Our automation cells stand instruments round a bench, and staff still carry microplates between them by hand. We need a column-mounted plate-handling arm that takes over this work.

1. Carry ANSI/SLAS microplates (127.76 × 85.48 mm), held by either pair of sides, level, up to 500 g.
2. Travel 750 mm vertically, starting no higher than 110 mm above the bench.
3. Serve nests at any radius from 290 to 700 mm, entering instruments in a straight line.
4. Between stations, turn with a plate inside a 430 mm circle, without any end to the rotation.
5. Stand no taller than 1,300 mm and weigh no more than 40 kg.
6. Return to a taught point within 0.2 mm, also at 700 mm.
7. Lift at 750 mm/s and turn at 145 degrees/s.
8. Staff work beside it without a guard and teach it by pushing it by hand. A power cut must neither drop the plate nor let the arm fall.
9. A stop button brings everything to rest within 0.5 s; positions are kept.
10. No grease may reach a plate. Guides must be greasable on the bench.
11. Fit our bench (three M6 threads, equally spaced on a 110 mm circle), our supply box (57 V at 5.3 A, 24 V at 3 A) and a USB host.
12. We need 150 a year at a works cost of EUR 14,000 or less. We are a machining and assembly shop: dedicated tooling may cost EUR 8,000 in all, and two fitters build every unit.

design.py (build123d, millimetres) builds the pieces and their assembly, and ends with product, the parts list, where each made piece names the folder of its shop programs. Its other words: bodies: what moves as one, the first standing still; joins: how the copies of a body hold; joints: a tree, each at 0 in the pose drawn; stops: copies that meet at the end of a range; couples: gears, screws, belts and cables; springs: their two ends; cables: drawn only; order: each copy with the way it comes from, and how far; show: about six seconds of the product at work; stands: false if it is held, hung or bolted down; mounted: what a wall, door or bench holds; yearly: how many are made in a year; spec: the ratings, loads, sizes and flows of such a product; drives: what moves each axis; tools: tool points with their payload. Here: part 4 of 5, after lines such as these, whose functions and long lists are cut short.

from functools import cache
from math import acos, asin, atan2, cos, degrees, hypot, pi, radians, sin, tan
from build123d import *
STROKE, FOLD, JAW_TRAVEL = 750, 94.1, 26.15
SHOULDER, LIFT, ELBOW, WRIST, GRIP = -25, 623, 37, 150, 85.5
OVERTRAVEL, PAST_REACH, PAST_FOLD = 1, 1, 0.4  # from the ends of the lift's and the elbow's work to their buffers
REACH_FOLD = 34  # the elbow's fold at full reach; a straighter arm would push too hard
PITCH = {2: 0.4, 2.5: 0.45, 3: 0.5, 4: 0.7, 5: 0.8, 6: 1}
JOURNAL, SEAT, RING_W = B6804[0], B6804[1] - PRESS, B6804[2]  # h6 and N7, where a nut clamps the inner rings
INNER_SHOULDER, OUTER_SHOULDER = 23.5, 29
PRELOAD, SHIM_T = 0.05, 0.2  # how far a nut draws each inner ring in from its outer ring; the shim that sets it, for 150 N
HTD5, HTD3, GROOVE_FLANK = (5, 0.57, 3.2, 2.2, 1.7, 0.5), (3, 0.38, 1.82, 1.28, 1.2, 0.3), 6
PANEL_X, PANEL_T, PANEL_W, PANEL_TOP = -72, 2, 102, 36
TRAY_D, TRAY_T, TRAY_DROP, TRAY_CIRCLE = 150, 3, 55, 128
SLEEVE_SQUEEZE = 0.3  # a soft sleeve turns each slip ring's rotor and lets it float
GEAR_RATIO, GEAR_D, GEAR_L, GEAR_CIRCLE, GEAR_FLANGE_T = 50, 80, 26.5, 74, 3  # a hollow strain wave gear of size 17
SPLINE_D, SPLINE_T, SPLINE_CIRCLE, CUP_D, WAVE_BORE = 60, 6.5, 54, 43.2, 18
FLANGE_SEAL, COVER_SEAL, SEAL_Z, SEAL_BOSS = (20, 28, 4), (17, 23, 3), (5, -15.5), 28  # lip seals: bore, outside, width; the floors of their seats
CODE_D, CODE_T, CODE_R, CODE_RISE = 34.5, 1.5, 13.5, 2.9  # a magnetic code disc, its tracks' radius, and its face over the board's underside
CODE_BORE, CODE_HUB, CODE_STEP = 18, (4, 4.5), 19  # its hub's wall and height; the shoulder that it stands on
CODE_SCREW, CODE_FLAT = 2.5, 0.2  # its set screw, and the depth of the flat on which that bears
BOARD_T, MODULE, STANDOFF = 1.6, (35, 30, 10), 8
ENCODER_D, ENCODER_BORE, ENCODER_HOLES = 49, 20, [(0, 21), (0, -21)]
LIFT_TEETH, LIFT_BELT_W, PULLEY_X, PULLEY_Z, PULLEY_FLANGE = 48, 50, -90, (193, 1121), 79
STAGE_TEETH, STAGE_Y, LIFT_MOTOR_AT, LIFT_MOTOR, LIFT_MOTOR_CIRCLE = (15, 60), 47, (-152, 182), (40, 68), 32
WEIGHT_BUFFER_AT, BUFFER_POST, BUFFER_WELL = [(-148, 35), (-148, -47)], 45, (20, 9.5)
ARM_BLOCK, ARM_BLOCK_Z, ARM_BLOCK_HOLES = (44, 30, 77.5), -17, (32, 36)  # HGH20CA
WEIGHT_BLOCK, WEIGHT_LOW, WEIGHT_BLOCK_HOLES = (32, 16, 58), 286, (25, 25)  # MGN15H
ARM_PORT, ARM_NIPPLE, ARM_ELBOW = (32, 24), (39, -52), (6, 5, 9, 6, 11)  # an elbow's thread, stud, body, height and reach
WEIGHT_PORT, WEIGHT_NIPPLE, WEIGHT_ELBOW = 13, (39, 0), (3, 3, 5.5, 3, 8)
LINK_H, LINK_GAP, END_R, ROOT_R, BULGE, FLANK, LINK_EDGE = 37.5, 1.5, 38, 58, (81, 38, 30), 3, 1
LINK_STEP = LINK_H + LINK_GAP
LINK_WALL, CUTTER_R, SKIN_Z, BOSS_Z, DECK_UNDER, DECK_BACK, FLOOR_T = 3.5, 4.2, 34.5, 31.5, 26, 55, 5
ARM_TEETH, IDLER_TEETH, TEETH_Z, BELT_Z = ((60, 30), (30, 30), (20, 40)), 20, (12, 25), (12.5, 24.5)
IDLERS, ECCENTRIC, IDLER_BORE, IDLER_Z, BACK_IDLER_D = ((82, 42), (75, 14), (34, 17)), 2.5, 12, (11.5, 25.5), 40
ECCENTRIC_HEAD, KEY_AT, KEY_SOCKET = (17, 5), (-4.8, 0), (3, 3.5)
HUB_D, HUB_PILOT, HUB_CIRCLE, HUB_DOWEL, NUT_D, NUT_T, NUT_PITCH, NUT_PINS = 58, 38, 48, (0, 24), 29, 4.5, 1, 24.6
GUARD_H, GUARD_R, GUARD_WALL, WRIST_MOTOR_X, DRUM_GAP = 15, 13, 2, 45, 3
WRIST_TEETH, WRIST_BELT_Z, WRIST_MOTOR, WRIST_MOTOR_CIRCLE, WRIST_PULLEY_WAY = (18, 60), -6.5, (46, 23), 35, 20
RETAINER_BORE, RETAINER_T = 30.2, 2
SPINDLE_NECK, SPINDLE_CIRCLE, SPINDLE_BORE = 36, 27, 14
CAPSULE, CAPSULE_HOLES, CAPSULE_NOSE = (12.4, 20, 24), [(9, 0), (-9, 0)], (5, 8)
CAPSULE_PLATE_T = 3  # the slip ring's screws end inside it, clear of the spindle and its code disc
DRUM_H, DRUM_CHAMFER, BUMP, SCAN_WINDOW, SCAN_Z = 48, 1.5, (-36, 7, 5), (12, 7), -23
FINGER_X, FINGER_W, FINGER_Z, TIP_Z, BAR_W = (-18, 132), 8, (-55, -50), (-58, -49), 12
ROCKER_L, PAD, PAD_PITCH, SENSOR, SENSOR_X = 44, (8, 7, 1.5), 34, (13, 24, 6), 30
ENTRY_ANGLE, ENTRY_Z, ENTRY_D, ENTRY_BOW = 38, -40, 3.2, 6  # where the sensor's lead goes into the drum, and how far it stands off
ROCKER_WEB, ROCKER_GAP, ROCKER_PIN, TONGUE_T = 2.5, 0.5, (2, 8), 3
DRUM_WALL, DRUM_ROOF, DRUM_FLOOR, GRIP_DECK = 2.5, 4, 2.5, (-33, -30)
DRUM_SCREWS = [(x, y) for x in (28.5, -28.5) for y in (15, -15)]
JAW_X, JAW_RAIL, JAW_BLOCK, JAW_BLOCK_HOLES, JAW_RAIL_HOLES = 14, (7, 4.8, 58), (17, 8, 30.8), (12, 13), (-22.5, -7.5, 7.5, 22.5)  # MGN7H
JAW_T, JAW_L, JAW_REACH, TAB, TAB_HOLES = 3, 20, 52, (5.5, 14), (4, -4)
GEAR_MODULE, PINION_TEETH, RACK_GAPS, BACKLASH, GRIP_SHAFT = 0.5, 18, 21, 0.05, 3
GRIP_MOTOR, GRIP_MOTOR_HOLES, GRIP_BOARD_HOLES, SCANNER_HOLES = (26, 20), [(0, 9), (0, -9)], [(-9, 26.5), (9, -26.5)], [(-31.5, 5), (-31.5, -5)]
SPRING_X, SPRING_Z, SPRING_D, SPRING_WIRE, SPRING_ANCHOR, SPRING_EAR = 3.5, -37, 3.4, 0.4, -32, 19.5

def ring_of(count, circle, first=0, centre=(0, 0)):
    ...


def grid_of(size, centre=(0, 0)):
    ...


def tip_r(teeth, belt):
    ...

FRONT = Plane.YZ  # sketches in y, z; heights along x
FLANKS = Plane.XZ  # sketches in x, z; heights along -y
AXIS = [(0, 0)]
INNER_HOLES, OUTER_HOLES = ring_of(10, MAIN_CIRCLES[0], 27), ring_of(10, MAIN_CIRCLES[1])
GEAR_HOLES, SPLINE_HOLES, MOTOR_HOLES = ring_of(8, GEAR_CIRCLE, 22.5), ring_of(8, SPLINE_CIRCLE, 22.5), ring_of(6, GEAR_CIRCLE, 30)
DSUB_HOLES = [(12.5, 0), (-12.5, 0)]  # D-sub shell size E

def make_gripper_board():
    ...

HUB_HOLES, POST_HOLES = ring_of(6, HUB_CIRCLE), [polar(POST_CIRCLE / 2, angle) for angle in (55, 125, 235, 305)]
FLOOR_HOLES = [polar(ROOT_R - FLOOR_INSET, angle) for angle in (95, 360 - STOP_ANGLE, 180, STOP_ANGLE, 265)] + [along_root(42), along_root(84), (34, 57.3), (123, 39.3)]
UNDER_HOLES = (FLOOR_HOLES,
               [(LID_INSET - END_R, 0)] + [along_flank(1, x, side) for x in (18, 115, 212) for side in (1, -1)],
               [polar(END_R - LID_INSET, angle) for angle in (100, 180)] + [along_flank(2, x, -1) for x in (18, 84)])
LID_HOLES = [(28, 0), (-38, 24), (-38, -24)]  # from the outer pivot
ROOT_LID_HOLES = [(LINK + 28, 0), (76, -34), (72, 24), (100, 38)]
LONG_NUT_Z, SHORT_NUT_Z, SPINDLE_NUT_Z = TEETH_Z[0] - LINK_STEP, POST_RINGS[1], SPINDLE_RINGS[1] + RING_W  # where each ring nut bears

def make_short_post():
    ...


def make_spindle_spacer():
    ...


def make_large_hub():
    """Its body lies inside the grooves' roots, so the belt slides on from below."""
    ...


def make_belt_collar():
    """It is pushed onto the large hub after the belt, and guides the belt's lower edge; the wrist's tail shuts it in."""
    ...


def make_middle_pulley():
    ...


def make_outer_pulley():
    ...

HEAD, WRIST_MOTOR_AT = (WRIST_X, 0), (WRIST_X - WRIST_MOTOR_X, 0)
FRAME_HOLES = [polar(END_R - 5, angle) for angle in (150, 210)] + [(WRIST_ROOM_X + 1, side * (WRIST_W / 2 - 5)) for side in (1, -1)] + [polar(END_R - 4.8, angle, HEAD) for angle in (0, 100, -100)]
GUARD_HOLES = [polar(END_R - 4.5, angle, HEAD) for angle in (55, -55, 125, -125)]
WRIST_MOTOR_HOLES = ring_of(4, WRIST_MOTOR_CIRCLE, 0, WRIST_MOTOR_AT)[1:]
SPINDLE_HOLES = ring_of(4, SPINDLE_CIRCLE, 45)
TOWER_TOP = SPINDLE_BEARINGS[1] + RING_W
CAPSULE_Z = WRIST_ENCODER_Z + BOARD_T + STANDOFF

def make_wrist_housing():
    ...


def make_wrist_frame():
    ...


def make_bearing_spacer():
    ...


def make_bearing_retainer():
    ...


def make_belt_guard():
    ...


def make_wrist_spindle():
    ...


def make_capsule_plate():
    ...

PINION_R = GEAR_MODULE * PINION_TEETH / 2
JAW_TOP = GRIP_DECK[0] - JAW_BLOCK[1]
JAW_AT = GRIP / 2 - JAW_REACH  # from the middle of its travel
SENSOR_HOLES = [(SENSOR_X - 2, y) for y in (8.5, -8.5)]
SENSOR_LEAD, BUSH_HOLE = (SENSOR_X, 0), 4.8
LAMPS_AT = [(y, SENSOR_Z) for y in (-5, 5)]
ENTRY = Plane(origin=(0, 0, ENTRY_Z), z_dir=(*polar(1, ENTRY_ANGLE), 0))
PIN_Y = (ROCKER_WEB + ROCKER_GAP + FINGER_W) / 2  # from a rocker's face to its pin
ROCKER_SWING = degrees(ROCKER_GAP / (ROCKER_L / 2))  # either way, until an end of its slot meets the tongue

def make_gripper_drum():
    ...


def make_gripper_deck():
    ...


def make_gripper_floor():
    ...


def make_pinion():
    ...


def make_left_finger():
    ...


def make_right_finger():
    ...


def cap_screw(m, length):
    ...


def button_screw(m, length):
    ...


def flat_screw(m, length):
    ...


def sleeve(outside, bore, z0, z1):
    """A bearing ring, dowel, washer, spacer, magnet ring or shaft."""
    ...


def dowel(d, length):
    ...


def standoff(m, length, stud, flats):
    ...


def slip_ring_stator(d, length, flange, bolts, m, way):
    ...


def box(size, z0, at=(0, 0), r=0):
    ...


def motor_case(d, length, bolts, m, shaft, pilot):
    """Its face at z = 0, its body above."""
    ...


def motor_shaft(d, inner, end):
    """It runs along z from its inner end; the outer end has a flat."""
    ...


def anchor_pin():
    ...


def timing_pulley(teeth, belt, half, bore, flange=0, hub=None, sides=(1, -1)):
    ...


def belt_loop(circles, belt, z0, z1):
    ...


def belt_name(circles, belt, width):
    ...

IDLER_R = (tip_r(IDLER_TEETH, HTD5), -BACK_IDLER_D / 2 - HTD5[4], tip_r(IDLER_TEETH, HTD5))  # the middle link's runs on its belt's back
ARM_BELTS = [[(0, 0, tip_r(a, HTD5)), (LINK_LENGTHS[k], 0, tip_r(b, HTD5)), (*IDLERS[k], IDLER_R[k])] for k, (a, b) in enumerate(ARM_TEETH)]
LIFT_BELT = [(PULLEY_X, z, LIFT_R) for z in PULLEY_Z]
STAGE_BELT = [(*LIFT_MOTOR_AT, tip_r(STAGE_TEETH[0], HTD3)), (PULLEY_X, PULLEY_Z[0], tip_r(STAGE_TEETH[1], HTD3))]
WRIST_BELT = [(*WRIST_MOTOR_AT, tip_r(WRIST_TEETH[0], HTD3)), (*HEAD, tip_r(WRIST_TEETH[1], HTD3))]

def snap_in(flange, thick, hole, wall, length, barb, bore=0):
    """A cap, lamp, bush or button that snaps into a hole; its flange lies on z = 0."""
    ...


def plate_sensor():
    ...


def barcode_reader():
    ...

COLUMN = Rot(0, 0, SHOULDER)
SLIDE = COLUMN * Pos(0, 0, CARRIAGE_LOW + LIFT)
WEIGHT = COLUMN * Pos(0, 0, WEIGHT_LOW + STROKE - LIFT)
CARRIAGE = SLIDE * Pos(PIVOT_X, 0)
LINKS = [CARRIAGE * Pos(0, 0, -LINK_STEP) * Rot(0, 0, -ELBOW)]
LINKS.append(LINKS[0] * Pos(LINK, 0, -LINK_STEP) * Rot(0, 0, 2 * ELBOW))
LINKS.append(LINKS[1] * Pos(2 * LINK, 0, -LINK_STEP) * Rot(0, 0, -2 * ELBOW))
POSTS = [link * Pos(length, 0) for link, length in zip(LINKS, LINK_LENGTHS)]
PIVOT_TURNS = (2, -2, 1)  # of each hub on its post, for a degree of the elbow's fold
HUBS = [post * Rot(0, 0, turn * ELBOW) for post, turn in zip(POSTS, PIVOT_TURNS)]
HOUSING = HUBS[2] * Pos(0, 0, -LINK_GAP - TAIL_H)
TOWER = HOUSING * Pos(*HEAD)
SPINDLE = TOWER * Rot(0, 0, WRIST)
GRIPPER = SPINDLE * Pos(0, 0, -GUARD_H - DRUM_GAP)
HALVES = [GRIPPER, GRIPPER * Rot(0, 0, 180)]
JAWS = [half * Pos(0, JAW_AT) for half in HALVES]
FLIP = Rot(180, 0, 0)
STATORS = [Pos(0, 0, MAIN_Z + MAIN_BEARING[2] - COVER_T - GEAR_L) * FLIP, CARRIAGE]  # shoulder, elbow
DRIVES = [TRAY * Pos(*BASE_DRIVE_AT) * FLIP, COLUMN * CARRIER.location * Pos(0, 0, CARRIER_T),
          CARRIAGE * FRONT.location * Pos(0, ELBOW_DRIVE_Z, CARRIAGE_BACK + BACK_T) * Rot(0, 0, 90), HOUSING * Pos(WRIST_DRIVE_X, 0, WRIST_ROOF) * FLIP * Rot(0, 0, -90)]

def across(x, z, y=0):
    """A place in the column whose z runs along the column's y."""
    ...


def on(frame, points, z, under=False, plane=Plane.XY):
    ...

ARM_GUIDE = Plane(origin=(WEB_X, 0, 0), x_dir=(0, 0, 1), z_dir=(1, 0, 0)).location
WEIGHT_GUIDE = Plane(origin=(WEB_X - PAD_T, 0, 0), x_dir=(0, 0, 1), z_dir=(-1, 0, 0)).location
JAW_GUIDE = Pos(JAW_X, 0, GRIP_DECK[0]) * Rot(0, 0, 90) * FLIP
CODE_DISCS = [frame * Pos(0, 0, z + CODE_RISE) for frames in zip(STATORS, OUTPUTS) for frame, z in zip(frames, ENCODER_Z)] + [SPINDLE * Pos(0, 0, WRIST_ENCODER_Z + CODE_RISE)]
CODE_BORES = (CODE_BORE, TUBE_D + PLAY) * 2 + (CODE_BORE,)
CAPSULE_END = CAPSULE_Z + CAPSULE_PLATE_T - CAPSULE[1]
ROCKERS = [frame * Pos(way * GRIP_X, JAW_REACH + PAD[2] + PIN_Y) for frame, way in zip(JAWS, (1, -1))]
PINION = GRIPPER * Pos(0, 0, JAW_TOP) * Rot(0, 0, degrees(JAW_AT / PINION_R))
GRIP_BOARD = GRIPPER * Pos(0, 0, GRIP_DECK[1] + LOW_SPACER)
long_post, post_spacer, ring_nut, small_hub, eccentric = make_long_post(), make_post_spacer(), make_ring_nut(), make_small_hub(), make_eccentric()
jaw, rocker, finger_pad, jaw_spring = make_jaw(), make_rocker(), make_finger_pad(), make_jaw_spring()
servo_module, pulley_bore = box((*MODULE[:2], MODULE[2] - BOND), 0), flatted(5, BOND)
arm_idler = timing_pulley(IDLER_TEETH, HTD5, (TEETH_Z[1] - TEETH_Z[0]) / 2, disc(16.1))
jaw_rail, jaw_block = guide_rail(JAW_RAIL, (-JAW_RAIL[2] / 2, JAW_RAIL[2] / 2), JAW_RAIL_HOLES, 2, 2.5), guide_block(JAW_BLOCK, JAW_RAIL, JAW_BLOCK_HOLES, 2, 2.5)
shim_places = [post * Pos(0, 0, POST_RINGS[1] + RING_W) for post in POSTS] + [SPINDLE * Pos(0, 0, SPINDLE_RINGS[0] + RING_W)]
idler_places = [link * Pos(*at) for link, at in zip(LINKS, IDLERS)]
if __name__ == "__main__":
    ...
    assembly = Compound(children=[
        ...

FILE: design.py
        *[place * flat_screw(2.5, 8) for place in on(LINKS[0], ROOT_LID_HOLES, LINK_H) + [p for post in POSTS[1:] for p in on(post, LID_HOLES, LINK_H)]],  # Top lid screw
        *[place * flat_screw(2.5, 8) for k in (1, 2) for place in on(LINKS[k], UNDER_HOLES[k], 0, True)],  # Under lid screw
        *[post * long_post for post in POSTS[:2]],  # Long post
        POSTS[2] * make_short_post(),  # Short post-1
        *[post * post_spacer for post in POSTS],  # Post spacer
        *[place * sleeve(INNER_SHOULDER, JOURNAL + 0.1, 0, SHIM_T) for place in shim_places],  # Preload shim
        *[place * cap_screw(4, 8) for post in POSTS for place in on(post, POST_HOLES, DECK_UNDER + 4)],  # Post screw
        *[place * small_hub for place in HUBS[:2]],  # Small hub
        HUBS[2] * make_large_hub(),  # Large hub-1
        HUBS[2] * make_belt_collar(),  # Belt collar-1
        *[place * cap_screw(4, 12) for frame in HUBS for place in on(frame, HUB_HOLES, BOSS_Z - LINK_STEP, True)],  # Hub screw
        *[frame * Pos(*HUB_DOWEL, -LINK_GAP - 5) * dowel(3, 10) for frame in HUBS],  # Hub dowel
        POSTS[0] * Pos(0, 0, -LINK_STEP) * make_middle_pulley(),  # Middle pulley-1
        POSTS[1] * Pos(0, 0, -LINK_STEP) * make_outer_pulley(),  # Outer pulley-1
        *[place * ring_nut for place in [post * Pos(0, 0, z) for post, z in zip(POSTS, (LONG_NUT_Z, LONG_NUT_Z, SHORT_NUT_Z))] + [SPINDLE * Pos(0, 0, SPINDLE_NUT_Z) * FLIP]],  # Ring nut
        *[place * eccentric for place in idler_places],  # Eccentric
        *[place * sleeve(16, IDLER_BORE, *IDLER_Z) for place in idler_places[::2]],  # Idler sleeve
        *[place * Pos(0, 0, sum(TEETH_Z) / 2) * arm_idler for place in idler_places[::2]],  # Idler
        idler_places[1] * sleeve(16, IDLER_BORE, *IDLER_Z),  # Back idler sleeve-1
        idler_places[1] * sleeve(BACK_IDLER_D, 16.1, *TEETH_Z),  # Back idler-1
        *[place * Pos(ECCENTRIC, 0, IDLER_Z[0] - ECCENTRIC_HEAD[1]) * FLIP * button_screw(4, 25) for place in idler_places],  # Idler screw
        LINKS[0] * belt_loop(ARM_BELTS[0], HTD5, *BELT_Z),  # Inner belt-1
        LINKS[1] * belt_loop(ARM_BELTS[1], HTD5, *BELT_Z),  # Middle belt-1
        LINKS[2] * belt_loop(ARM_BELTS[2], HTD5, *BELT_Z),  # Outer belt-1

        HOUSING * make_wrist_housing(),  # Wrist housing-1
        HOUSING * make_wrist_frame(),  # Wrist frame-1
        *[place * flat_screw(2.5, 10) for place in on(HOUSING, FRAME_HOLES, 0, True)],  # Frame screw
        HOUSING * Pos(*WRIST_MOTOR_AT, FLOOR_T) * motor_case(*WRIST_MOTOR, ring_of(4, WRIST_MOTOR_CIRCLE), 3, 5, 11),  # Wrist motor-1
        HOUSING * Pos(*WRIST_MOTOR_AT, FLOOR_T) * motor_shaft(5, WRIST_MOTOR[1] - 3.1, -15.5),  # Wrist motor shaft-1
        HOUSING * Pos(*WRIST_MOTOR_AT, WRIST_BELT_Z) * timing_pulley(WRIST_TEETH[0], HTD3, 3.5, pulley_bore, WRIST_PULLEY_WAY - 1, sides=(1,)),  # Wrist pulley-1
        *[place * button_screw(3, 6) for place in on(HOUSING, WRIST_MOTOR_HOLES, 2, True)],  # Wrist motor screw
        HOUSING * belt_loop(WRIST_BELT, HTD3, WRIST_BELT_Z - 3, WRIST_BELT_Z + 3),  # Wrist belt-1
        HOUSING * make_belt_guard(),  # Belt guard-1
        *[place * flat_screw(2.5, 20) for place in on(HOUSING, GUARD_HOLES, -GUARD_H, True)],  # Guard screw
        TOWER * make_bearing_spacer(),  # Bearing spacer-1
        SPINDLE * make_spindle_spacer(),  # Spindle spacer-1
        TOWER * Pos(0, 0, TOWER_TOP) * make_bearing_retainer(),  # Bearing retainer-1
        *[place * standoff(2.5, STANDOFF - RETAINER_T, 5, 4.5) for place in on(TOWER, ENCODER_HOLES, TOWER_TOP + RETAINER_T)],  # Retainer pillar
        SPINDLE * make_wrist_spindle(),  # Wrist spindle-1
        TOWER * Pos(0, 0, CAPSULE_Z) * make_capsule_plate(),  # Capsule plate-1
        TOWER * Pos(0, 0, CAPSULE_Z + CAPSULE_PLATE_T) * slip_ring_stator(*CAPSULE, CAPSULE_HOLES, 2, 1),  # Wrist slip ring-1
        TOWER * Pos(0, 0, CAPSULE_END) * sleeve(CAPSULE_NOSE[0], 0, -CAPSULE_NOSE[1], -0.1),  # Wrist slip ring rotor-1
        TOWER * Pos(0, 0, CAPSULE_END) * sleeve(SPINDLE_BORE + SLEEVE_SQUEEZE, CAPSULE_NOSE[0] - SLEEVE_SQUEEZE, -CAPSULE_NOSE[1], -1),  # Wrist drive sleeve-1
        *[place * cap_screw(2, 4) for place in on(TOWER, CAPSULE_HOLES, CAPSULE_Z + CAPSULE_PLATE_T + 1.5)],  # Capsule screw

        GRIPPER * make_gripper_drum(),  # Gripper drum-1
        *[place * button_screw(3, 10) for place in on(GRIPPER, SPINDLE_HOLES, -DRUM_ROOF, True)],  # Drum screw
        GRIPPER * FRONT.location * box((SCAN_WINDOW[0] - 0.1, SCAN_WINDOW[1] - 0.1, 1.5), BUMP[0] - BUMP[2], (0, SCAN_Z), 1.7),  # Scanner window-1
        GRIPPER * make_gripper_deck(),  # Gripper deck-1
        GRIPPER * Pos(0, 0, GRIP_DECK[1]) * motor_case(*GRIP_MOTOR, GRIP_MOTOR_HOLES, 2, GRIP_SHAFT, 6.9),  # Gripper motor-1
        PINION * Pos(0, 0, GRIP_DECK[1] - JAW_TOP) * motor_shaft(GRIP_SHAFT, GRIP_MOTOR[1] - 3.1, -14.5),  # Gripper motor shaft-1
        GRIPPER * Pos(*SENSOR_LEAD, GRIP_DECK[1]) * snap_in(6.5, 0.8, BUSH_HOLE - 0.1, 3, 3.7, 0.35, 3.2),  # Cable bush-1
        GRIPPER * ENTRY.location * sleeve(ENTRY_D + 0.15, 1.4, END_R - DRUM_WALL - 0.5, END_R + 0.5),  # Lead sleeve-1
        GRIPPER * barcode_reader(),  # Barcode reader-1
        *[place * flat_screw(2, 6) for place in on(GRIPPER, GRIP_MOTOR_HOLES + SCANNER_HOLES, GRIP_DECK[0], True)],  # Deck screw
        GRIP_BOARD * make_gripper_board(),  # Gripper board-1
        PINION * make_pinion(),  # Pinion-1
        *[half * JAW_GUIDE * jaw_rail for half in HALVES],  # Jaw rail
        *[place * cap_screw(2, 5) for half in HALVES for place in on(half * JAW_GUIDE, [(x, 0) for x in JAW_RAIL_HOLES], 2.5)],  # Jaw rail screw
        *[place * JAW_GUIDE * jaw_block for place in JAWS],  # Jaw block
        *[place * jaw for place in JAWS],  # Jaw
        *[place * flat_screw(2, 5) for frame in JAWS for place in on(frame, grid_of(JAW_BLOCK_HOLES, (JAW_X, 0)), JAW_TOP - JAW_T, True)],  # Jaw screw
        *[place * anchor_pin() for place in [half * Pos(SPRING_X, SPRING_ANCHOR, GRIP_DECK[1]) * FLIP for half in HALVES] + [frame * Pos(SPRING_X, SPRING_EAR, JAW_TOP - JAW_T) for frame in JAWS]],  # Spring pin
        *[half * Pos(SPRING_X, SPRING_ANCHOR + 1, SPRING_Z) * Rot(-90, 0, 0) * jaw_spring for half in HALVES],  # Jaw spring
        GRIPPER * make_gripper_floor(),  # Gripper floor-1
        *[place * flat_screw(2.5, 25) for place in on(GRIPPER, DRUM_SCREWS, -DRUM_H, True)],  # Gripper screw
        GRIPPER * plate_sensor(),  # Plate sensor-1
        GRIPPER * FRONT.location * Pos(*LAMPS_AT[0], SENSOR_X + SENSOR[0] / 2) * sleeve(3, 0, -2, 0.8),  # Green lamp-1
        GRIPPER * FRONT.location * Pos(*LAMPS_AT[1], SENSOR_X + SENSOR[0] / 2) * sleeve(3, 0, -2, 0.8),  # Red lamp-1
        *[place * cap_screw(2, 8) for place in on(GRIPPER, SENSOR_HOLES, -DRUM_H - SENSOR[2], True)],  # Sensor screw
        JAWS[0] * make_left_finger(),  # Left finger-1
        JAWS[1] * make_right_finger(),  # Right finger-1
        *[place * flat_screw(2.5, 8) for frame in JAWS for place in on(frame, [(JAW_X, y) for y in TAB_HOLES], FINGER_Z[0], True)],  # Finger screw
        *[place * rocker for place in ROCKERS],  # Rocker
        *[place * Pos(0, 0, (sum(TIP_Z) - ROCKER_PIN[1]) / 2) * dowel(*ROCKER_PIN) for place in ROCKERS],  # Rocker pin
        *[place * FLANKS.location * Pos(side * PAD_PITCH / 2, sum(TIP_Z) / 2, PIN_Y) * finger_pad for place in ROCKERS for side in (1, -1)],  # Finger pad
    ])


# The product

def c(name, first=1, last=None):
    """The copies of a piece from first to last."""
    return [f"{name}-{k}" for k in range(first, (last or first) + 1)]


def batch(name, size, k):
    """The k-th set, from 0, of a piece that is fitted in sets."""
    return c(name, k * size + 1, (k + 1) * size)


def one(*names, k=1):
    return [f"{name}-{k}" for name in names]


def point(frame, x=0, y=0, z=0):
    return [round(v, 3) for v in (frame * Pos(x, y, z)).position]


def way(frame, x, y, z):
    return [round(v, 6) for v in ((frame * Pos(x, y, z)).position - frame.position).normalized()]


def made(material, finish, *names):
    return {name: {"folder": name.lower().replace(" ", "_"), "material": material, "finish": finish} for name in names}


def threads(m, points, z0, z1, male=False, pitch=None):
    return [{"male": male, "d": m, "pitch": pitch or PITCH[m], "from": [x, y, z0], "to": [x, y, z1]} for x, y in points]


def thread_across(m, mouth, inward):
    return {"male": False, "d": m, "pitch": PITCH[m], "from": list(mouth), "to": [a + b for a, b in zip(mouth, inward)]}


def bought(name, finish, grams, material="steel", **more):
    return {"bought": name, "finish": finish, "material": material, "grams": grams, **more}


GREY, WHITE, BLACK = "#9198a2 paint", "white paint", "black plastic"
ALU, SHEET, STAINLESS, TOUGH_STEEL = "aluminium 6061-T6", "aluminium 5052-H32", "stainless steel 303", "alloy steel 42CrMo4"
GEAR_SET, GEAR_UNIT = "strain wave gear set, hollow, size 17, 50:1, 16 N m", "strain wave gear unit, hollow, size 17, 50:1, 16 N m, with sealed crossed roller bearing"
FRAMELESS = "frameless brushless motor 50 x 13, 48 V 0.27 N m 80 W"
LIFT_SERVO = "brushless servomotor 40 x 68, 48 V 0.22 N m 100 W, with multiturn magnetic absolute encoder"
WRIST_SERVO = "flat brushless servomotor 46 x 23, 48 V 0.2 N m 60 W, with magnetic absolute encoder"
GRIP_SERVO = "flat DC motor 26 x 20, 24 V 3 W, with 100:1 gearhead that holds 0.06 N m unpowered, and incremental encoder"
STOP_UNIT, SENSOR_UNIT = "emergency stop button in its box, two normally closed contacts, 24 V", "optical plate sensor 24 V with two lamps"
MAIN_UNIT, IDLER_UNIT, TOP_UNIT = "crossed roller bearing 80 x 165 x 22, sealed, outer ring tapped", "toothed idler HTD 20-5M-12 with ball bearings", "toothed idler HTD 48-5M-50 with ball bearings"
BIG_SLIP, SMALL_SLIP = "capsule slip ring 22 mm, 18 circuits of 2 A", "capsule slip ring 12.4 mm, 12 circuits of 1 A"
BACK_UNIT, CODE_DISC = "smooth idler 40 x 13 with ball bearings", "axial magnetic nonius code disc 34.5, 32 and 31 pole pairs, on a steel hub with bore "

STANDARD = {
    "ISO4762 M2x4": ["Capsule screw"], "ISO4762 M2x5": ["Jaw rail screw"], "ISO4762 M2x8": ["Sensor screw"],
    "ISO4762 M2.5x6": ["Lift drive screw", "Encoder screw"], "ISO4762 M2.5x8": ["Floor screw"], "ISO4762 M2.5x10": ["Board screw", "Wrist drive screw"], "ISO4762 M2.5x16": ["Drive screw"],
    "ISO4762 M3x6": ["Rear cover screw", "Carrier screw", "Resistor screw"], "ISO4762 M3x8": ["Lift motor screw", "Hanger screw", "Clamp screw"], "ISO4762 M3x10": ["Weight rail screw", "Cover screw"],
    "ISO4762 M3x12": ["Shoulder gear screw"], "ISO4762 M3x14": ["Spline screw"], "ISO4762 M3x20": ["Elbow gear screw"],
    "ISO4762 M4x8": ["Post screw"], "ISO4762 M4x10": ["Tray screw"], "ISO4762 M4x12": ["Hub screw"], "ISO4762 M4x25": ["Motor screw"],
    "ISO4762 M5x10": ["Arm block screw"], "ISO4762 M5x14": ["Yoke screw", "Lock screw"], "ISO4762 M5x16": ["Arm rail screw"],
    "ISO4762 M5x20": ["Block screw"], "ISO4762 M5x25": ["Bearing screw", "Neck screw", "Weight screw"], "ISO4762 M6x25": ["Column screw"],
    "ISO7380 M3x5": ["Socket screw", "Slip ring screw"], "ISO7380 M3x6": ["Wrist motor screw", "Panel screw"], "ISO7380 M3x10": ["Drum screw"],
    "ISO7380 M4x25": ["Idler screw"], "ISO7380 M5x16": ["Lug screw"], "ISO7380 M6x16": ["Top plate screw"],
    "ISO10642 M2x5": ["Jaw screw"], "ISO10642 M2x6": ["Deck screw"], "ISO10642 M2.5x8": ["Top lid screw", "Under lid screw", "Finger screw"],
    "ISO10642 M2.5x20": ["Guard screw"], "ISO10642 M2.5x25": ["Gripper screw"], "ISO10642 M2.5x10": ["Frame screw"], "ISO10642 M3x10": ["Cap screw", "Belt clamp screw"],
    "ISO4026 M2.5x4": ["Disc screw"], "ISO4026 M3x5": ["Set screw"], "ISO7089 M5": ["Lug washer"], "INSERT M3x6": ["Insert"],
    "ISO2338 2x8": ["Rocker pin"], "ISO2338 3x10": ["Hub dowel", "Block dowel"], "ISO2338 4x12": ["Stop pin"], "ISO2338 4x16": ["Dowel"],
    "ORING 45x1": ["Spline O-ring"], "ORING 63x1.5": ["Cover O-ring"], "ORING 64x1": ["Pilot O-ring"],  # NBR
    "BEARING 6804": ["Bearing inner ring", "Bearing outer ring"], "BEARING 6901": ["Foot bearing inner ring", "Foot bearing outer ring"],
}

pieces = {
    **made(ALU, GREY, "Base housing", "Turntable"),
    **made(ALU, "aluminium", "Mount plate", "Gear cover", "Gear flange", "Motor housing", "Cable tube", "Bearing block", "Motor block", "Drive carrier", "Carriage plate", "Neck",
           "Carriage bracket", "Fixed pulley", "Small hub", "Large hub", "Middle pulley", "Outer pulley", "Wrist spindle", "Bearing spacer", "Post spacer", "Spindle spacer", "Cable clamp", "Rocker"),
    **made("aluminium 7075-T6", "aluminium", "Yoke", "Top plate"),
    **made("aluminium 6063-T6", GREY, "Column"),
    **made(SHEET, GREY, "Rear cover", "Connector panel"),
    **made(SHEET, "aluminium", "Board tray", "Bearing retainer", "Capsule plate", "Gripper deck"),
    **made(ALU, WHITE, "Inner link", "Middle link", "Outer link", "Link floor", "Wrist housing", "Wrist frame", "Belt guard", "Gripper drum", "Gripper floor"),
    **made(SHEET, WHITE, "Inner lid", "Pivot lid", "Middle lid", "Outer lid"),
    **made(ALU, "#2b2b2d anodised aluminium", "Left finger", "Right finger"),
    **made(TOUGH_STEEL, "blackened steel", "Rotor shaft"),
    **made(STAINLESS, "stainless steel", "Drive shaft", "Idler shaft", "Long post", "Short post", "Eccentric", "Pinion"),
    **made("brass C360", "brass", "Ring nut", "Jaw"),
    **made("mild steel S235", "zinc steel", "Counterweight", "Hanger", "Belt clamp"),
    **made("acetal (POM)", "#eef0e4 plastic", "Top cap", "Belt collar"),
    **made("PA12", WHITE, "Carriage cover"),
    **made("PA12", "white plastic", "Cable duct"),
    **made("rubber NBR", "black rubber", "Finger pad"),
    **made("spring steel", "steel", "Jaw spring"),
    **made("FR4", "green", "Drive board", "Interface board", "Encoder board", "Gripper board"),
    **{name: {"bought": size} for size, names in STANDARD.items() for name in names},
    "Lock washer": bought("heavy washer DIN 7349 M5", "stainless steel", 2.4),
    "Jack screw": bought("low head socket screw DIN 7984 M4 x 50", "steel", 5, threads=threads(4, AXIS, -30, -50, True)),
    "Wave washer": bought("wave washer 31.5 x 26.5 for bearing preload, 60 N", "steel", 0.5, "spring steel", flexible=True),
    "Circlip": bought("circlip DIN 471 18 x 1.2", "blackened steel", 1.1, "spring steel", flexible=True),
    "Key": bought("parallel key DIN 6885 A 4 x 4 x 40", "steel", 5),
    "Spring pin": bought("grooved spring anchor pin DIN 1469 2 x 10", "steel", 0.2),
    "Preload shim": bought("precision shim ring 20 x 23.5 x 0.2, from a set of 0.1 to 0.3 in steps of 0.01", "steel", 0.2),
    **{name: bought("rotary shaft lip seal {} x {} x {}, NBR".format(*size), "black rubber", grams, "rubber NBR") for name, size, grams in (("Flange seal", FLANGE_SEAL, 2.1), ("Cover seal", COVER_SEAL, 1.2))},
    "Braking resistor": bought("aluminium-housed braking resistor 22 ohm 50 W, with thermal fuse 130 C and leads", "#c9a13b anodised aluminium", 32, "aluminium"),
    "Short spacer": bought("spacer 5 x 2.7 x 3", "brass", 0.35, "brass"),
    "Low spacer": bought("spacer 5 x 2.7 x 5", "brass", 0.6, "brass"),
    "Drive spacer": bought("spacer 5 x 2.7 x 10", "brass", 1.2, "brass"),

    "Tray pillar": bought("hex standoff M4 x 55, male-female", "brass", 19, "brass", threads=threads(4, AXIS, 0, -8, True) + threads(4, AXIS, TRAY_DROP, TRAY_DROP - 9.5)),
    "Buffer post": bought("hex standoff M4 x 45, male-female", "zinc steel", 15, threads=threads(4, AXIS, 0, -8, True) + threads(4, AXIS, BUFFER_POST, BUFFER_POST - 9.5)),
    "Encoder pillar": bought("hex standoff M2.5 x 8, male-female", "brass", 1.1, "brass", threads=threads(2.5, AXIS, 0, -5, True) + threads(2.5, AXIS, STANDOFF, STANDOFF - 6.5)),
    "Retainer pillar": bought("hex standoff M2.5 x 6, male-female", "brass", 0.9, "brass", threads=threads(2.5, AXIS, 0, -5, True) + threads(2.5, AXIS, STANDOFF - RETAINER_T, 1)),
    "Power socket": bought("panel socket M16, 8 pins, 100 V 5 A", "nickel", 14, "brass", threads=threads(16, AXIS, 0, 11, True, 0.75)),
    "Power socket nut": bought("ring nut M16 x 0.75", "nickel", 2, "brass", threads=threads(16, AXIS, PANEL_T, PANEL_T + 2.5, pitch=0.75)),
    "Power plug": bought("cable plug M16, 8 pins, 100 V 5 A", BLACK, 25, "PA6", threads=threads(16, AXIS, 5, 11, pitch=0.75)),
    "Stop socket": bought("panel socket M8, 4 pins, 30 V", "nickel", 5, "brass", threads=threads(8, AXIS, 0, 11, True, 1)),
    "Stop socket nut": bought("ring nut M8 x 1", "nickel", 1, "brass", threads=threads(8, AXIS, PANEL_T, PANEL_T + 2.5, pitch=1)),
    "Stop plug": bought("cable plug M8, 4 pins, 30 V", BLACK, 6, "PA6", threads=threads(8, AXIS, 5, 11, pitch=1)),
    "Signal socket": bought("D-sub socket HD15", "nickel", 8),
    "Jack post": bought("D-sub jack post 4-40 with M3 stud", "nickel", 0.8, "brass", threads=threads(3, AXIS, 0, -5, True)),
    "USB socket": bought("panel socket USB 2.0 type B", BLACK, 7, "PA6", threads=threads(3, DSUB_HOLES, 0, -3)),
    "Stop lamp": bought("snap-in LED lamp 5 mm, red and green, 24 V", "#35b24a plastic", 1, "PC"),
    "Stop box": bought(STOP_UNIT, BLACK, 70, "PC"), "Stop box lid": bought(STOP_UNIT, "#f2c318 plastic", 50, "PC"), "Stop button": bought(STOP_UNIT, "#d5262b plastic", 32, "PC"),
    "Stop collar": bought(STOP_UNIT, BLACK, 8, "PC"), "Stop box screw": bought(STOP_UNIT, "zinc steel", 0.6),
    "Shoulder slip ring": bought(BIG_SLIP, BLACK, 22, "PC"), "Shoulder slip ring rotor": bought(BIG_SLIP, "brass", 3, "PC"),
    "Wrist slip ring": bought(SMALL_SLIP, BLACK, 6, "PC"), "Wrist slip ring rotor": bought(SMALL_SLIP, "brass", 0.5, "PC"),
    # The slip rings' rotors float: a soft sleeve turns each.
    "Shoulder drive sleeve": bought("silicone sponge tube 11.3 x 7.5, 8 long", "#c9552d plastic", 0.2, "silicone"),
    "Wrist drive sleeve": bought("silicone sponge tube 14.3 x 4.7, 7 long", "#c9552d plastic", 0.4, "silicone"),
    "Stop sleeve": bought("polyurethane buffer sleeve 7 x 4 x 5, 90 Shore A", "black rubber", 0.15, "TPU"),
    "Servo module": bought("CANopen servo drive module 80 V 6 A with safe torque off, 35 x 30 x 10", "aluminium", 19, "aluminium"),
    "Main bearing inner ring": bought(MAIN_UNIT, "steel", 850),
    "Main bearing outer ring": bought(MAIN_UNIT, "steel", 1760, threads=threads(5, OUTER_HOLES, 0, 12)),
    **{f"{joint} {part}": bought(unit, "steel", grams, **more) for joint, unit in (("Shoulder", GEAR_SET), ("Elbow", GEAR_UNIT)) for part, grams, more in
       (("flexspline", 65, {}), ("circular spline", 65, {"threads": threads(3, SPLINE_HOLES, 0, -SPLINE_T)}), ("wave generator", 55, {}))},
    "Elbow bearing outer ring": bought(GEAR_UNIT, "steel", 220, threads=threads(3, GEAR_HOLES, GEAR_FLANGE_T - GEAR_L, GEAR_FLANGE_T - GEAR_L + 9)),
    "Elbow bearing inner ring": bought(GEAR_UNIT, "steel", 175),
    "Motor stator": bought(FRAMELESS, "copper", 88), "Motor rotor": bought(FRAMELESS, "blackened steel", 22),
    **{name: bought(f"{CODE_DISC}{round(bore)}", "nickel", grams, threads=[thread_across(CODE_SCREW, (bore / 2 + CODE_HUB[0], 0, CODE_T + CODE_HUB[1] / 2), (-CODE_HUB[0], 0, 0))])
       for name, bore, grams in zip(("Shaft magnet", "Tube magnet"), CODE_BORES, (16, 15))},
    "Grease cap": bought("snap-in hole plug 22 mm", BLACK, 2, "PA6"),
    "Idler plug": bought("snap-in hole plug 25 mm", "white plastic", 2, "PA6"),
    "Loop bush": bought("snap-in cable bush 13 mm for a wall of 3.5", BLACK, 0.4, "PA6"),
    "Light bush": bought("snap-in cable bush 13 mm for a wall of 4", BLACK, 0.4, "PA6"),
    "Lead sleeve": bought("rubber cable sleeve 3.35 x 1.4, 3.5 long", "black rubber", 0.03, "rubber CR"),
    "Cable bush": bought("snap-in cable bush 4.8 mm", BLACK, 0.1, "PA6"),
    "Grease nipple": bought("grease nipple DIN 71412 A M6", "zinc steel", 3, threads=threads(6, AXIS, 0, -5, True)),
    "Grease elbow": bought("push-in swivel elbow M6 for 4 mm tube", "nickel", 6, "brass", threads=threads(6, AXIS, 0, -5, True)),
    "Small nipple": bought("ball grease nipple M3", "brass", 0.6, "brass", threads=threads(3, AXIS, 0, -3, True)),
    "Small elbow": bought("push-in swivel elbow M3 for 3 mm tube", "nickel", 1.2, "brass", threads=threads(3, AXIS, 0, -3, True)),
    "Status light": bought("RGB LED strip 24 V 1 W, self-adhesive", "white plastic", 4, "PC"),
    "Teach button": bought("snap-in push button 12 mm, 24 V", "#e6e6e6 plastic", 5, "PC"),
    "Buffer": bought("polyurethane buffer 15 x 15 with M4 stud, 80 Shore A, 150 N/mm", "black rubber", 6, "TPU", threads=threads(4, AXIS, 0, -6, True)),
    "Lift motor": bought(LIFT_SERVO, "blackened steel", 395, threads=threads(3, ring_of(4, LIFT_MOTOR_CIRCLE, 45), 0, 4)), "Lift motor shaft": bought(LIFT_SERVO, "steel", 14),
    "Wrist motor": bought(WRIST_SERVO, "blackened steel", 150, threads=threads(3, ring_of(4, WRIST_MOTOR_CIRCLE), 0, 4)), "Wrist motor shaft": bought(WRIST_SERVO, "steel", 6),
    "Gripper motor": bought(GRIP_SERVO, BLACK, 28, threads=threads(2, GRIP_MOTOR_HOLES, 0, 4)), "Gripper motor shaft": bought(GRIP_SERVO, "steel", 1.8),
    "Drive pulley": bought("timing pulley HTD 48-5M-50, bore 12 with keyway", "aluminium", 600, "aluminium"),
    "Stage pulley": bought("timing pulley HTD 60-3M-6, bore 12", "aluminium", 48, "aluminium", threads=[thread_across(3, (11, 0, 6), (-5, 0, 0))]),
    "Motor pulley": bought("timing pulley HTD 15-3M-6, bore 5 with flat", "aluminium", 3, "aluminium"),
    "Wrist pulley": bought("timing pulley HTD 18-3M-6 with one flange, bore 5 with flat", "aluminium", 3.7, "aluminium"),
    "Top pulley": bought(TOP_UNIT, "aluminium", 560, "aluminium"), "Top pulley sleeve": bought(TOP_UNIT, "steel", 70),
    "Idler": bought(IDLER_UNIT, "aluminium", 21, "aluminium"), "Idler sleeve": bought(IDLER_UNIT, "steel", 9),
    "Back idler": bought(BACK_UNIT, "aluminium", 38, "aluminium"), "Back idler sleeve": bought(BACK_UNIT, "steel", 9),
    "Lift belt": bought(belt_name(LIFT_BELT, HTD5, LIFT_BELT_W) + ", polyurethane with steel cords, open ends", "#6d6f5e plastic", 420, "TPU"),
    "Stage belt": bought(belt_name(STAGE_BELT, HTD3, 6), "black rubber", 4, "rubber"),
    "Wrist belt": bought(belt_name(WRIST_BELT, HTD3, 6), "black rubber", 3, "rubber"),
    **{name: bought(belt_name(circles, HTD5, 12) + ", polyurethane with high-flex steel cords", "#d8d4c4 plastic", grams, "TPU")
       for name, circles, grams in zip(("Inner belt", "Middle belt", "Outer belt"), ARM_BELTS, (27, 36, 22))},
    "Arm rail": bought("profile rail HGR20 x 843", "steel", 1860),
    "Arm block": bought("linear guide block HGH20CA with side grease port", "steel", 300, threads=threads(5, grid_of(ARM_BLOCK_HOLES[::-1]), ARM_BLOCK[1], ARM_BLOCK[1] - 6)
                        + [thread_across(6, (ARM_PORT[0], -ARM_BLOCK[0] / 2, ARM_PORT[1]), (0, 5.5, 0))]),
    "Weight rail": bought("profile rail MGNR15 x 830", "steel", 880),
    "Weight block": bought("linear guide block MGN15H with M3 grease port", "steel", 92, threads=threads(3, grid_of(WEIGHT_BLOCK_HOLES), WEIGHT_BLOCK[1], WEIGHT_BLOCK[1] - 4)
                           + [thread_across(3, (WEIGHT_BLOCK[2] / 2, 0, WEIGHT_PORT), (-3.5, 0, 0))]),
    "Jaw rail": bought("profile rail MGNR7 x 58", "steel", 12.5),
    "Jaw block": bought("linear guide block MGN7H", "steel", 15, threads=threads(2, grid_of(JAW_BLOCK_HOLES[::-1]), JAW_BLOCK[1], JAW_BLOCK[1] - 2.5)),
    "Barcode reader": bought("1D barcode scan engine 5 V, RS232", BLACK, 4, "PC", threads=threads(2, SCANNER_HOLES, GRIP_DECK[1], GRIP_DECK[1] + 4)),
    "Scanner window": bought("red filter window 12 x 7 x 1.5", "#6a1418 plastic", 0.2, "acrylic"),
    "Plate sensor": bought(SENSOR_UNIT, BLACK, 3, "PC"), "Green lamp": bought(SENSOR_UNIT, "#9be22d plastic", 0.03, "PC"), "Red lamp": bought(SENSOR_UNIT, "#f03a3a plastic", 0.03, "PC"),
}
for name, z0, z1 in (("Long post", LONG_NUT_Z - NUT_T, LONG_NUT_Z + 1), ("Short post", SHORT_NUT_Z - NUT_T, SHORT_NUT_Z + 1), ("Wrist spindle", TOWER_TOP + NUT_T + 1, TOWER_TOP - 1), ("Ring nut", 0, -NUT_T)):
    pieces[name]["threads"] = threads(JOURNAL, AXIS, z0, z1, name != "Ring nut", NUT_PITCH)

LINK_BODIES, SIDES = ("inner link", "middle link", "outer link"), ("left", "right")
LINK_NAMES, BELT_NAMES = one("Inner link", "Middle link", "Outer link"), one("Inner belt", "Middle belt", "Outer belt")
POST_NAMES, HUB_NAMES = c("Long post", 1, 2) + one("Short post"), c("Small hub", 1, 2) + one("Large hub")
PULLEY_NAMES = one("Fixed pulley", "Middle pulley", "Outer pulley")
IDLER_NAMES = [one("Idler", "Idler sleeve"), one("Back idler", "Back idler sleeve"), one("Idler", "Idler sleeve", k=2)]
TOP_LIDS = [one("Inner lid") + c("Top lid screw", 1, 4), c("Pivot lid") + c("Top lid screw", 5, 7), c("Pivot lid", 2) + c("Top lid screw", 8, 10)]
UNDER_LIDS = [one("Link floor") + c("Floor screw", 1, len(FLOOR_HOLES)), one("Middle lid") + c("Under lid screw", 1, 7), one("Outer lid") + c("Under lid screw", 8, 11)]
DRIVE_SCREWS = [batch("Drive screw", 4, 0), c("Lift drive screw", 1, 4), batch("Drive screw", 4, 1), c("Wrist drive screw", 1, 4)]
DRIVE_SPACERS = [batch("Drive spacer", 4, 0), [], batch("Drive spacer", 4, 1), c("Short spacer", 1, 4)]


def drive_parts(k):
    return one("Servo module", "Drive board", k=k + 1) + DRIVE_SPACERS[k] + DRIVE_SCREWS[k]


def rotor_parts(k, joint):
    return one("Rotor shaft", "Circlip", "Motor rotor", "Shaft magnet", k=k + 1) + one(f"{joint} wave generator") + c("Disc screw", 2 * k + 1) + batch("Bearing inner ring", 2, k)


def link_parts(k):
    return ([LINK_NAMES[k], BELT_NAMES[k], POST_NAMES[k]] + PULLEY_NAMES[k + 1:k + 2] + TOP_LIDS[k] + UNDER_LIDS[k] + batch("Post screw", 4, k) + batch("Bearing inner ring", 2, k + 2)
            + one("Post spacer", "Preload shim", "Ring nut", "Eccentric", "Idler screw", k=k + 1) + IDLER_NAMES[k][1:])


def hub_parts(k):
    return [HUB_NAMES[k]] + c("Hub dowel", k + 1) + batch("Hub screw", 6, k) + batch("Bearing outer ring", 2, k + 2)


def jaw_parts(k, name):
    return one("Jaw", "Jaw block", k=k + 1) + one(name) + batch("Jaw screw", 4, k) + batch("Finger screw", 2, k) + c("Spring pin", k + 3)


bodies = {
    "base": one("Mount plate", "Base housing"),
    "shoulder rotor": rotor_parts(0, "Shoulder"),
    "column": one("Turntable", "Column", "Main bearing inner ring", "Shoulder flexspline", "Gear cover", "Cable tube", "Tube magnet", "Shoulder slip ring rotor", "Shoulder drive sleeve",
                  "Rear cover", "Grease cap", "Top plate", "Status light", "Top cap", "Bearing block", "Motor block", "Lift motor", "Stage belt", "Idler shaft", "Top pulley sleeve",
                  "Lift belt", "Arm rail", "Weight rail", "Cable clamp", "Clamp screw", "Loop bush", "Light bush", "Drive carrier", "Cover seal", "Cover O-ring", "Cable duct", "Buffer post")
    + c("Bearing screw", 11, 20) + c("Shoulder gear screw", 1, 8) + c("Dowel", 1, 2) + c("Column screw", 1, 4) + c("Rear cover screw", 1, 6) + c("Top plate screw", 1, 4)
    + c("Cap screw", 1, 4) + c("Block screw", 1, 4) + c("Block dowel", 1, 4) + c("Foot bearing outer ring", 1, 2) + c("Lift motor screw", 1, 4) + c("Lock washer", 1, 2) + c("Lock screw", 1, 2)
    + c("Jack screw", 1, 2) + c("Buffer", 1, 8) + c("Arm rail screw", 1, 14) + c("Weight rail screw", 1, 11) + c("Carrier screw", 1, 2) + c("Disc screw", 2) + drive_parts(1),
    "lift rotor": one("Lift motor shaft", "Motor pulley"),
    "drive pulley": one("Drive pulley", "Drive shaft", "Key", "Stage pulley", "Set screw") + c("Foot bearing inner ring", 1, 2),
    "top pulley": one("Top pulley"),
    "counterweight": one("Counterweight", "Hanger", "Weight block", "Belt clamp", "Small nipple") + c("Hanger screw", 1, 4) + c("Weight screw", 1, 4) + c("Belt clamp screw", 1, 4)
    + c("Small elbow", 1, 2),
    "carriage": one("Carriage bracket", "Carriage plate", "Arm block", "Grease nipple", "Yoke", "Neck", "Fixed pulley", "Carriage cover", "Teach button", "Elbow circular spline",
                    "Elbow bearing inner ring")
    + one("Gear flange", "Flange seal", "Spline O-ring", "Motor stator", "Motor housing", "Wave washer", "Cable clamp", "Clamp screw", k=2)
    + c("Grease elbow", 1, 2) + c("Arm block screw", 1, 4) + c("Yoke screw", 1, 6) + c("Neck screw", 1, 3)
    + c("Dowel", 3, 4) + c("Insert", 1, 4) + c("Cover screw", 1, 4) + batch("Spline screw", 8, 1) + batch("Motor screw", 6, 1) + batch("Bearing outer ring", 2, 1)
    + batch("Encoder board", 2, 1) + batch("Encoder pillar", 2, 1) + batch("Encoder screw", 2, 1) + drive_parts(2),
    "elbow rotor": rotor_parts(1, "Elbow"),
    "inner link": link_parts(0) + one("Idler plug", "Elbow flexspline", "Elbow bearing outer ring", "Stop pin", "Stop sleeve") + one("Gear cover", "Cover seal", "Cover O-ring", "Cable tube", "Tube magnet", k=2)
    + c("Disc screw", 4) + c("Elbow gear screw", 1, 8),
    "middle link": link_parts(1) + hub_parts(0),
    "outer link": link_parts(2) + hub_parts(1),
    **{f"idler {k + 1}": names[:1] for k, names in enumerate(IDLER_NAMES)},
    "wrist housing": one("Wrist housing", "Wrist frame", "Bearing spacer", "Bearing retainer", "Wrist motor", "Wrist belt", "Belt guard", "Capsule plate", "Wrist slip ring", "Belt collar") + hub_parts(2)
    + drive_parts(3) + c("Retainer pillar", 1, 2) + c("Frame screw", 1, 7) + c("Wrist motor screw", 1, 3) + c("Guard screw", 1, 4)
    + c("Capsule screw", 1, 2) + c("Encoder board", 5) + c("Encoder pillar", 5, 6) + c("Encoder screw", 5, 6) + batch("Bearing outer ring", 2, 5),
    "wrist rotor": one("Wrist motor shaft", "Wrist pulley"),
    "gripper": one("Gripper drum", "Wrist spindle", "Spindle spacer", "Wrist slip ring rotor", "Scanner window", "Gripper deck", "Cable bush", "Gripper motor", "Barcode reader", "Gripper board", "Gripper floor",
                   "Plate sensor", "Green lamp", "Red lamp", "Lead sleeve", "Wrist drive sleeve")
    + one("Ring nut", "Preload shim", k=4) + c("Shaft magnet", 3) + c("Disc screw", 5) + batch("Bearing inner ring", 2, 5) + c("Drum screw", 1, 4) + c("Deck screw", 1, 4) + c("Low spacer", 5, 6) + c("Board screw", 5, 6)
    + c("Jaw rail", 1, 2) + c("Jaw rail screw", 1, 8) + c("Spring pin", 1, 2) + c("Jaw spring", 1, 2) + c("Gripper screw", 1, 4) + c("Sensor screw", 1, 2),
    "pinion": one("Pinion", "Gripper motor shaft"),
    "left jaw": jaw_parts(0, "Left finger"),
    "right jaw": jaw_parts(1, "Right finger"),
    **{f"{side} rocker": one("Rocker", "Rocker pin", k=k + 1) + batch("Finger pad", 2, k) for k, side in enumerate(SIDES)},
}

joins = (
    [[*one(a, b, k=k), how] for k in (1, 2) for a, b, how in (("Cable tube", "Gear cover", "press"), ("Motor rotor", "Rotor shaft", "glue"), ("Motor stator", "Motor housing", "glue"),
                                                             ("Circlip", "Rotor shaft", "snap"), ("Rocker pin", "Rocker", "press"), ("Flange seal", "Gear flange", "press"), ("Cover seal", "Gear cover", "press"))]
    + [[f"{joint} {part}-1", f"{seat}-{k}", "press"] for k, joint in enumerate(("Shoulder", "Elbow"), 1)
       for part, seat in (("wave generator", "Rotor shaft"), ("circular spline", "Gear flange"), ("flexspline", "Gear cover"))]
    + [[*one(a, b), "press"] for a, b in (("Gear flange", "Base housing"), ("Main bearing outer ring", "Base housing"), ("Belt collar", "Large hub"))]
    + [[*one(f"{joint} drive sleeve", other), "press"] for joint, shaft in (("Shoulder", "Cable tube"), ("Wrist", "Wrist spindle")) for other in (shaft, f"{joint} slip ring rotor")]
    + [[*one("Stop pin", other), "press"] for other in ("Inner link", "Stop sleeve")] + [[*one("Lead sleeve", "Gripper drum"), "press"]]
    + [[*pair, "glue"] for pair in (one("Status light", "Top plate"), one("Scanner window", "Gripper drum"))]
    + [[*one(lamp, "Plate sensor"), "glue"] for lamp in ("Green lamp", "Red lamp")]  # potted by the sensor's maker
    + [[pad, tip, "glue"] for k, tip in enumerate(c("Rocker", 1, 2)) for pad in batch("Finger pad", 2, k)]
    + [[*pair, "glue"] for pair in (one("Motor pulley", "Lift motor shaft"), one("Wrist pulley", "Wrist motor shaft"), one("Pinion", "Gripper motor shaft"))]
    + [[pin, seat, "press"] for pins, seats in ((c("Dowel", 1, 4), 2 * one("Turntable") + 2 * one("Neck")), (c("Hub dowel", 1, 3), HUB_NAMES), (c("Block dowel", 1, 4), 4 * one("Turntable")),
                                               (c("Spring pin", 1, 4), 2 * one("Gripper deck") + c("Jaw", 1, 2)), (c("Insert", 1, 4), 4 * one("Carriage cover")))
       for pin, seat in zip(pins, seats)]
    + [[ring, seat, "press"] for k, seat in enumerate(HUB_NAMES + one("Wrist frame"), 2) for ring in batch("Bearing outer ring", 2, k)]
    + [[f"Bearing outer ring-{2 * k - 1}", f"Gear flange-{k}", "glue"] for k in (1, 2)]  # each rotor's locating bearing, in a compound that lets go when warmed
    + [[ring, block, "press"] for ring, block in zip(c("Foot bearing outer ring", 1, 2), one("Bearing block", "Motor block"))]
    + [[ring, shaft, "press"] for k, shaft in enumerate(c("Rotor shaft", 1, 2)) for ring in batch("Bearing inner ring", 2, k)]
    + [[*one("Servo module", "Drive board", k=k), "solder"] for k in (1, 2, 3, 4)]
    + [[*one(a, b), "snap"] for a, b in (("Grease cap", "Column"), ("Teach button", "Carriage cover"), ("Stop lamp", "Connector panel"), ("Cable bush", "Gripper deck"),
                                      ("Loop bush", "Column"), ("Light bush", "Top plate"), ("Idler plug", "Link floor"))]
)

UP, DOWN = [0, 0, 1], [0, 0, -1]
AHEAD, BEHIND, LEFT, RIGHT = (way(COLUMN, *v) for v in ((1, 0, 0), (-1, 0, 0), (0, 1, 0), (0, -1, 0)))
JAW_RANGE = [-JAW_TRAVEL / 2 - JAW_AT, JAW_TRAVEL / 2 - JAW_AT]
LIFT_RANGE, ELBOW_RANGE = [-LIFT - OVERTRAVEL, STROKE - LIFT + OVERTRAVEL], [ELBOW - FOLD - PAST_FOLD, ELBOW - REACH_FOLD + PAST_REACH]


def hinge(name, parent, child, frame, axis=UP, **more):
    return {"name": name, "type": "hinge", "on": parent, "moves": child, "at": point(frame), "axis": axis, **more}


def slide(name, parent, child, frame, axis, ends):
    return {"name": name, "type": "slide", "on": parent, "moves": child, "at": point(frame), "axis": axis, "range": ends}


joints = [
    hinge("shoulder", "base", "column", STATORS[0]),
    hinge("shoulder rotor", "base", "shoulder rotor", STATORS[0]),
    slide("lift", "column", "carriage", SLIDE * ARM_GUIDE, UP, LIFT_RANGE),
    slide("counterweight", "column", "counterweight", WEIGHT * WEIGHT_GUIDE, UP, [-end for end in LIFT_RANGE[::-1]]),
    hinge("drive pulley", "column", "drive pulley", across(PULLEY_X, PULLEY_Z[0]), RIGHT),
    hinge("top pulley", "column", "top pulley", across(PULLEY_X, PULLEY_Z[1]), RIGHT),
    hinge("lift rotor", "column", "lift rotor", across(*LIFT_MOTOR_AT), RIGHT),
    hinge("elbow", "carriage", "inner link", CARRIAGE, range=ELBOW_RANGE),
    hinge("elbow rotor", "carriage", "elbow rotor", CARRIAGE),
    *[hinge(f"pivot {k + 1}", LINK_BODIES[k], (*LINK_BODIES, "wrist housing")[k + 1], POSTS[k], range=sorted(-turn * end for end in ELBOW_RANGE)) for k, turn in enumerate(PIVOT_TURNS)],
    *[hinge(f"idler {k + 1}", LINK_BODIES[k], f"idler {k + 1}", LINKS[k] * Pos(*IDLERS[k], sum(TEETH_Z) / 2)) for k in range(3)],
    hinge("wrist", "wrist housing", "gripper", TOWER),
    hinge("wrist rotor", "wrist housing", "wrist rotor", HOUSING * Pos(*WRIST_MOTOR_AT)),
    slide("grip", "gripper", "left jaw", JAWS[0] * JAW_GUIDE, way(HALVES[0], 0, 1, 0), JAW_RANGE),
    slide("right jaw", "gripper", "right jaw", JAWS[1] * JAW_GUIDE, way(HALVES[1], 0, 1, 0), JAW_RANGE),
    hinge("pinion", "gripper", "pinion", PINION),
    *[hinge(f"{side} rocker", f"{side} jaw", f"{side} rocker", place * Pos(0, 0, sum(TIP_Z) / 2), range=[-ROCKER_SWING, ROCKER_SWING]) for side, place in zip(SIDES, ROCKERS)],
]

LIFT_RATIO = 360 / (LIFT_TEETH * HTD5[0])  # degrees of the drive pulley to a millimetre
couples = [
    *[{"follows": f"{joint.lower()} rotor", "drive": joint.lower(), "ratio": -GEAR_RATIO, "between": one(f"{joint} wave generator", f"{joint} flexspline"), "unit": True}
      for joint in ("Shoulder", "Elbow")],
    {"follows": "drive pulley", "drive": "lift", "ratio": LIFT_RATIO, "between": one("Drive pulley", "Carriage plate"), "belt": "Lift belt-1"},
    {"follows": "counterweight", "drive": "drive pulley", "ratio": -1 / LIFT_RATIO, "between": one("Hanger", "Drive pulley"), "belt": "Lift belt-1"},
    {"follows": "top pulley", "drive": "drive pulley", "ratio": 1, "between": one("Top pulley", "Drive pulley"), "belt": "Lift belt-1"},
    {"follows": "lift rotor", "drive": "drive pulley", "ratio": STAGE_TEETH[1] / STAGE_TEETH[0], "between": one("Motor pulley", "Stage pulley"), "belt": "Stage belt-1"},
    # Each link carries its belt round a pulley that stands on the link before it, so each hub turns against its link.
    *[{"follows": f"pivot {k + 1}", "drive": drive, "ratio": -ARM_TEETH[k][0] / ARM_TEETH[k][1], "between": [HUB_NAMES[k], PULLEY_NAMES[k]], "belt": BELT_NAMES[k], "planet": True}
      for k, drive in enumerate(("elbow", "pivot 1", "pivot 2"))],
    *[{"follows": f"idler {k + 1}", "drive": f"pivot {k + 1}", "ratio": (tip_r(ARM_TEETH[k][1], HTD5) + HTD5[1]) / (IDLER_R[k] + HTD5[1]), "between": [IDLER_NAMES[k][0], HUB_NAMES[k]],
       "belt": BELT_NAMES[k], "crossed": IDLER_R[k] < 0} for k in range(3)],
    {"follows": "wrist rotor", "drive": "wrist", "ratio": WRIST_TEETH[1] / WRIST_TEETH[0], "between": one("Wrist pulley", "Wrist spindle"), "belt": "Wrist belt-1"},
    {"follows": "pinion", "drive": "grip", "ratio": degrees(1 / PINION_R), "between": one("Pinion", "Jaw")},
    {"follows": "right jaw", "drive": "pinion", "ratio": radians(PINION_R), "between": ["Jaw-2", "Pinion-1"]},
]


# Order of assembly

def put(copies, direction=None, travel=40):
    return {"put": copies, "from": direction, "travel": travel} if direction else {"put": copies}


def led(copies, *moves):
    return {"put": copies, "path": list(moves)}


def built_aside(name, steps, direction, travel):
    return [{"group": name, "steps": steps}, put([f"@{name}"], direction, travel)]


def bearing(k, size="Bearing"):
    return one(f"{size} inner ring", f"{size} outer ring", k=k)


def wound(belt):
    return {"put": [belt], "in_place": "wound"}


def opposite(direction):
    return [-v for v in direction]


def fit_drive(k):
    out = way(DRIVES[k], 0, 0, 1)
    board = built_aside(f"drive {k + 1}", [put(c("Drive board", k + 1)), put(c("Servo module", k + 1), opposite(out), 15)], out, 70)
    return ([put(DRIVE_SPACERS[k], out, 15)] if DRIVE_SPACERS[k] else []) + [*board, put(DRIVE_SCREWS[k], out)]


def fit_rotor(k, joint, *more):
    """Flange, rotor and wave generator go in as one."""
    out, back, n = way(STATORS[k], 0, 0, 1), way(STATORS[k], 0, 0, -1), k + 1
    steps = [put(c("Rotor shaft", n)), put(c("Motor rotor", n), out), put(bearing(2 * n - 1), back),
             *built_aside(f"flange {n}", [put(c("Gear flange", n)), put(c("Flange seal", n), back, 10)], back, 40), put(c("Spline O-ring", n), back, 20),
             put(one(f"{joint} wave generator"), back, 20), put(c("Circlip", n), back, 15), put(bearing(2 * n), out), *more]
    return built_aside(f"rotor {n}", steps, out, 110)


def fit_disc(name, k, out):
    return [put([name], out, 70), put(c("Disc screw", k + 1), way(CODE_DISCS[k], 1, 0, 0), 10)]


def fit_motor(k):
    out, n = way(STATORS[k], 0, 0, 1), k + 1
    return [*built_aside(f"motor {n}", [put(c("Motor housing", n)), put(c("Wave washer", n), opposite(out)), put(c("Motor stator", n), opposite(out))], out, 100),
            put(batch("Motor screw", 6, k), out)]


def fit_encoders(k):
    out, n = way(STATORS[k], 0, 0, 1), k + 1
    return [put(c("Encoder board", 2 * k + 1), out, 70), put(batch("Encoder pillar", 2, k), out), *fit_disc(f"Shaft magnet-{n}", 2 * k, out),
            put(c("Encoder board", 2 * n), out, 70), put(batch("Encoder screw", 2, k), out), *fit_disc(f"Tube magnet-{n}", 2 * k + 1, out)]


def fit_gear(k, *gear):
    """The gear is pressed onto its cover on the bench, where the cover lies on the anvil."""
    out = way(STATORS[k - 1], 0, 0, 1)
    steps = [put(c("Gear cover", k)), put(c("Cover seal", k), out, 10), put(c("Cover O-ring", k), out, 20), put(c("Cable tube", k), out, 20), put(one(*gear), out, 100)]
    return built_aside(f"gear cover {k}", steps, DOWN, 100)
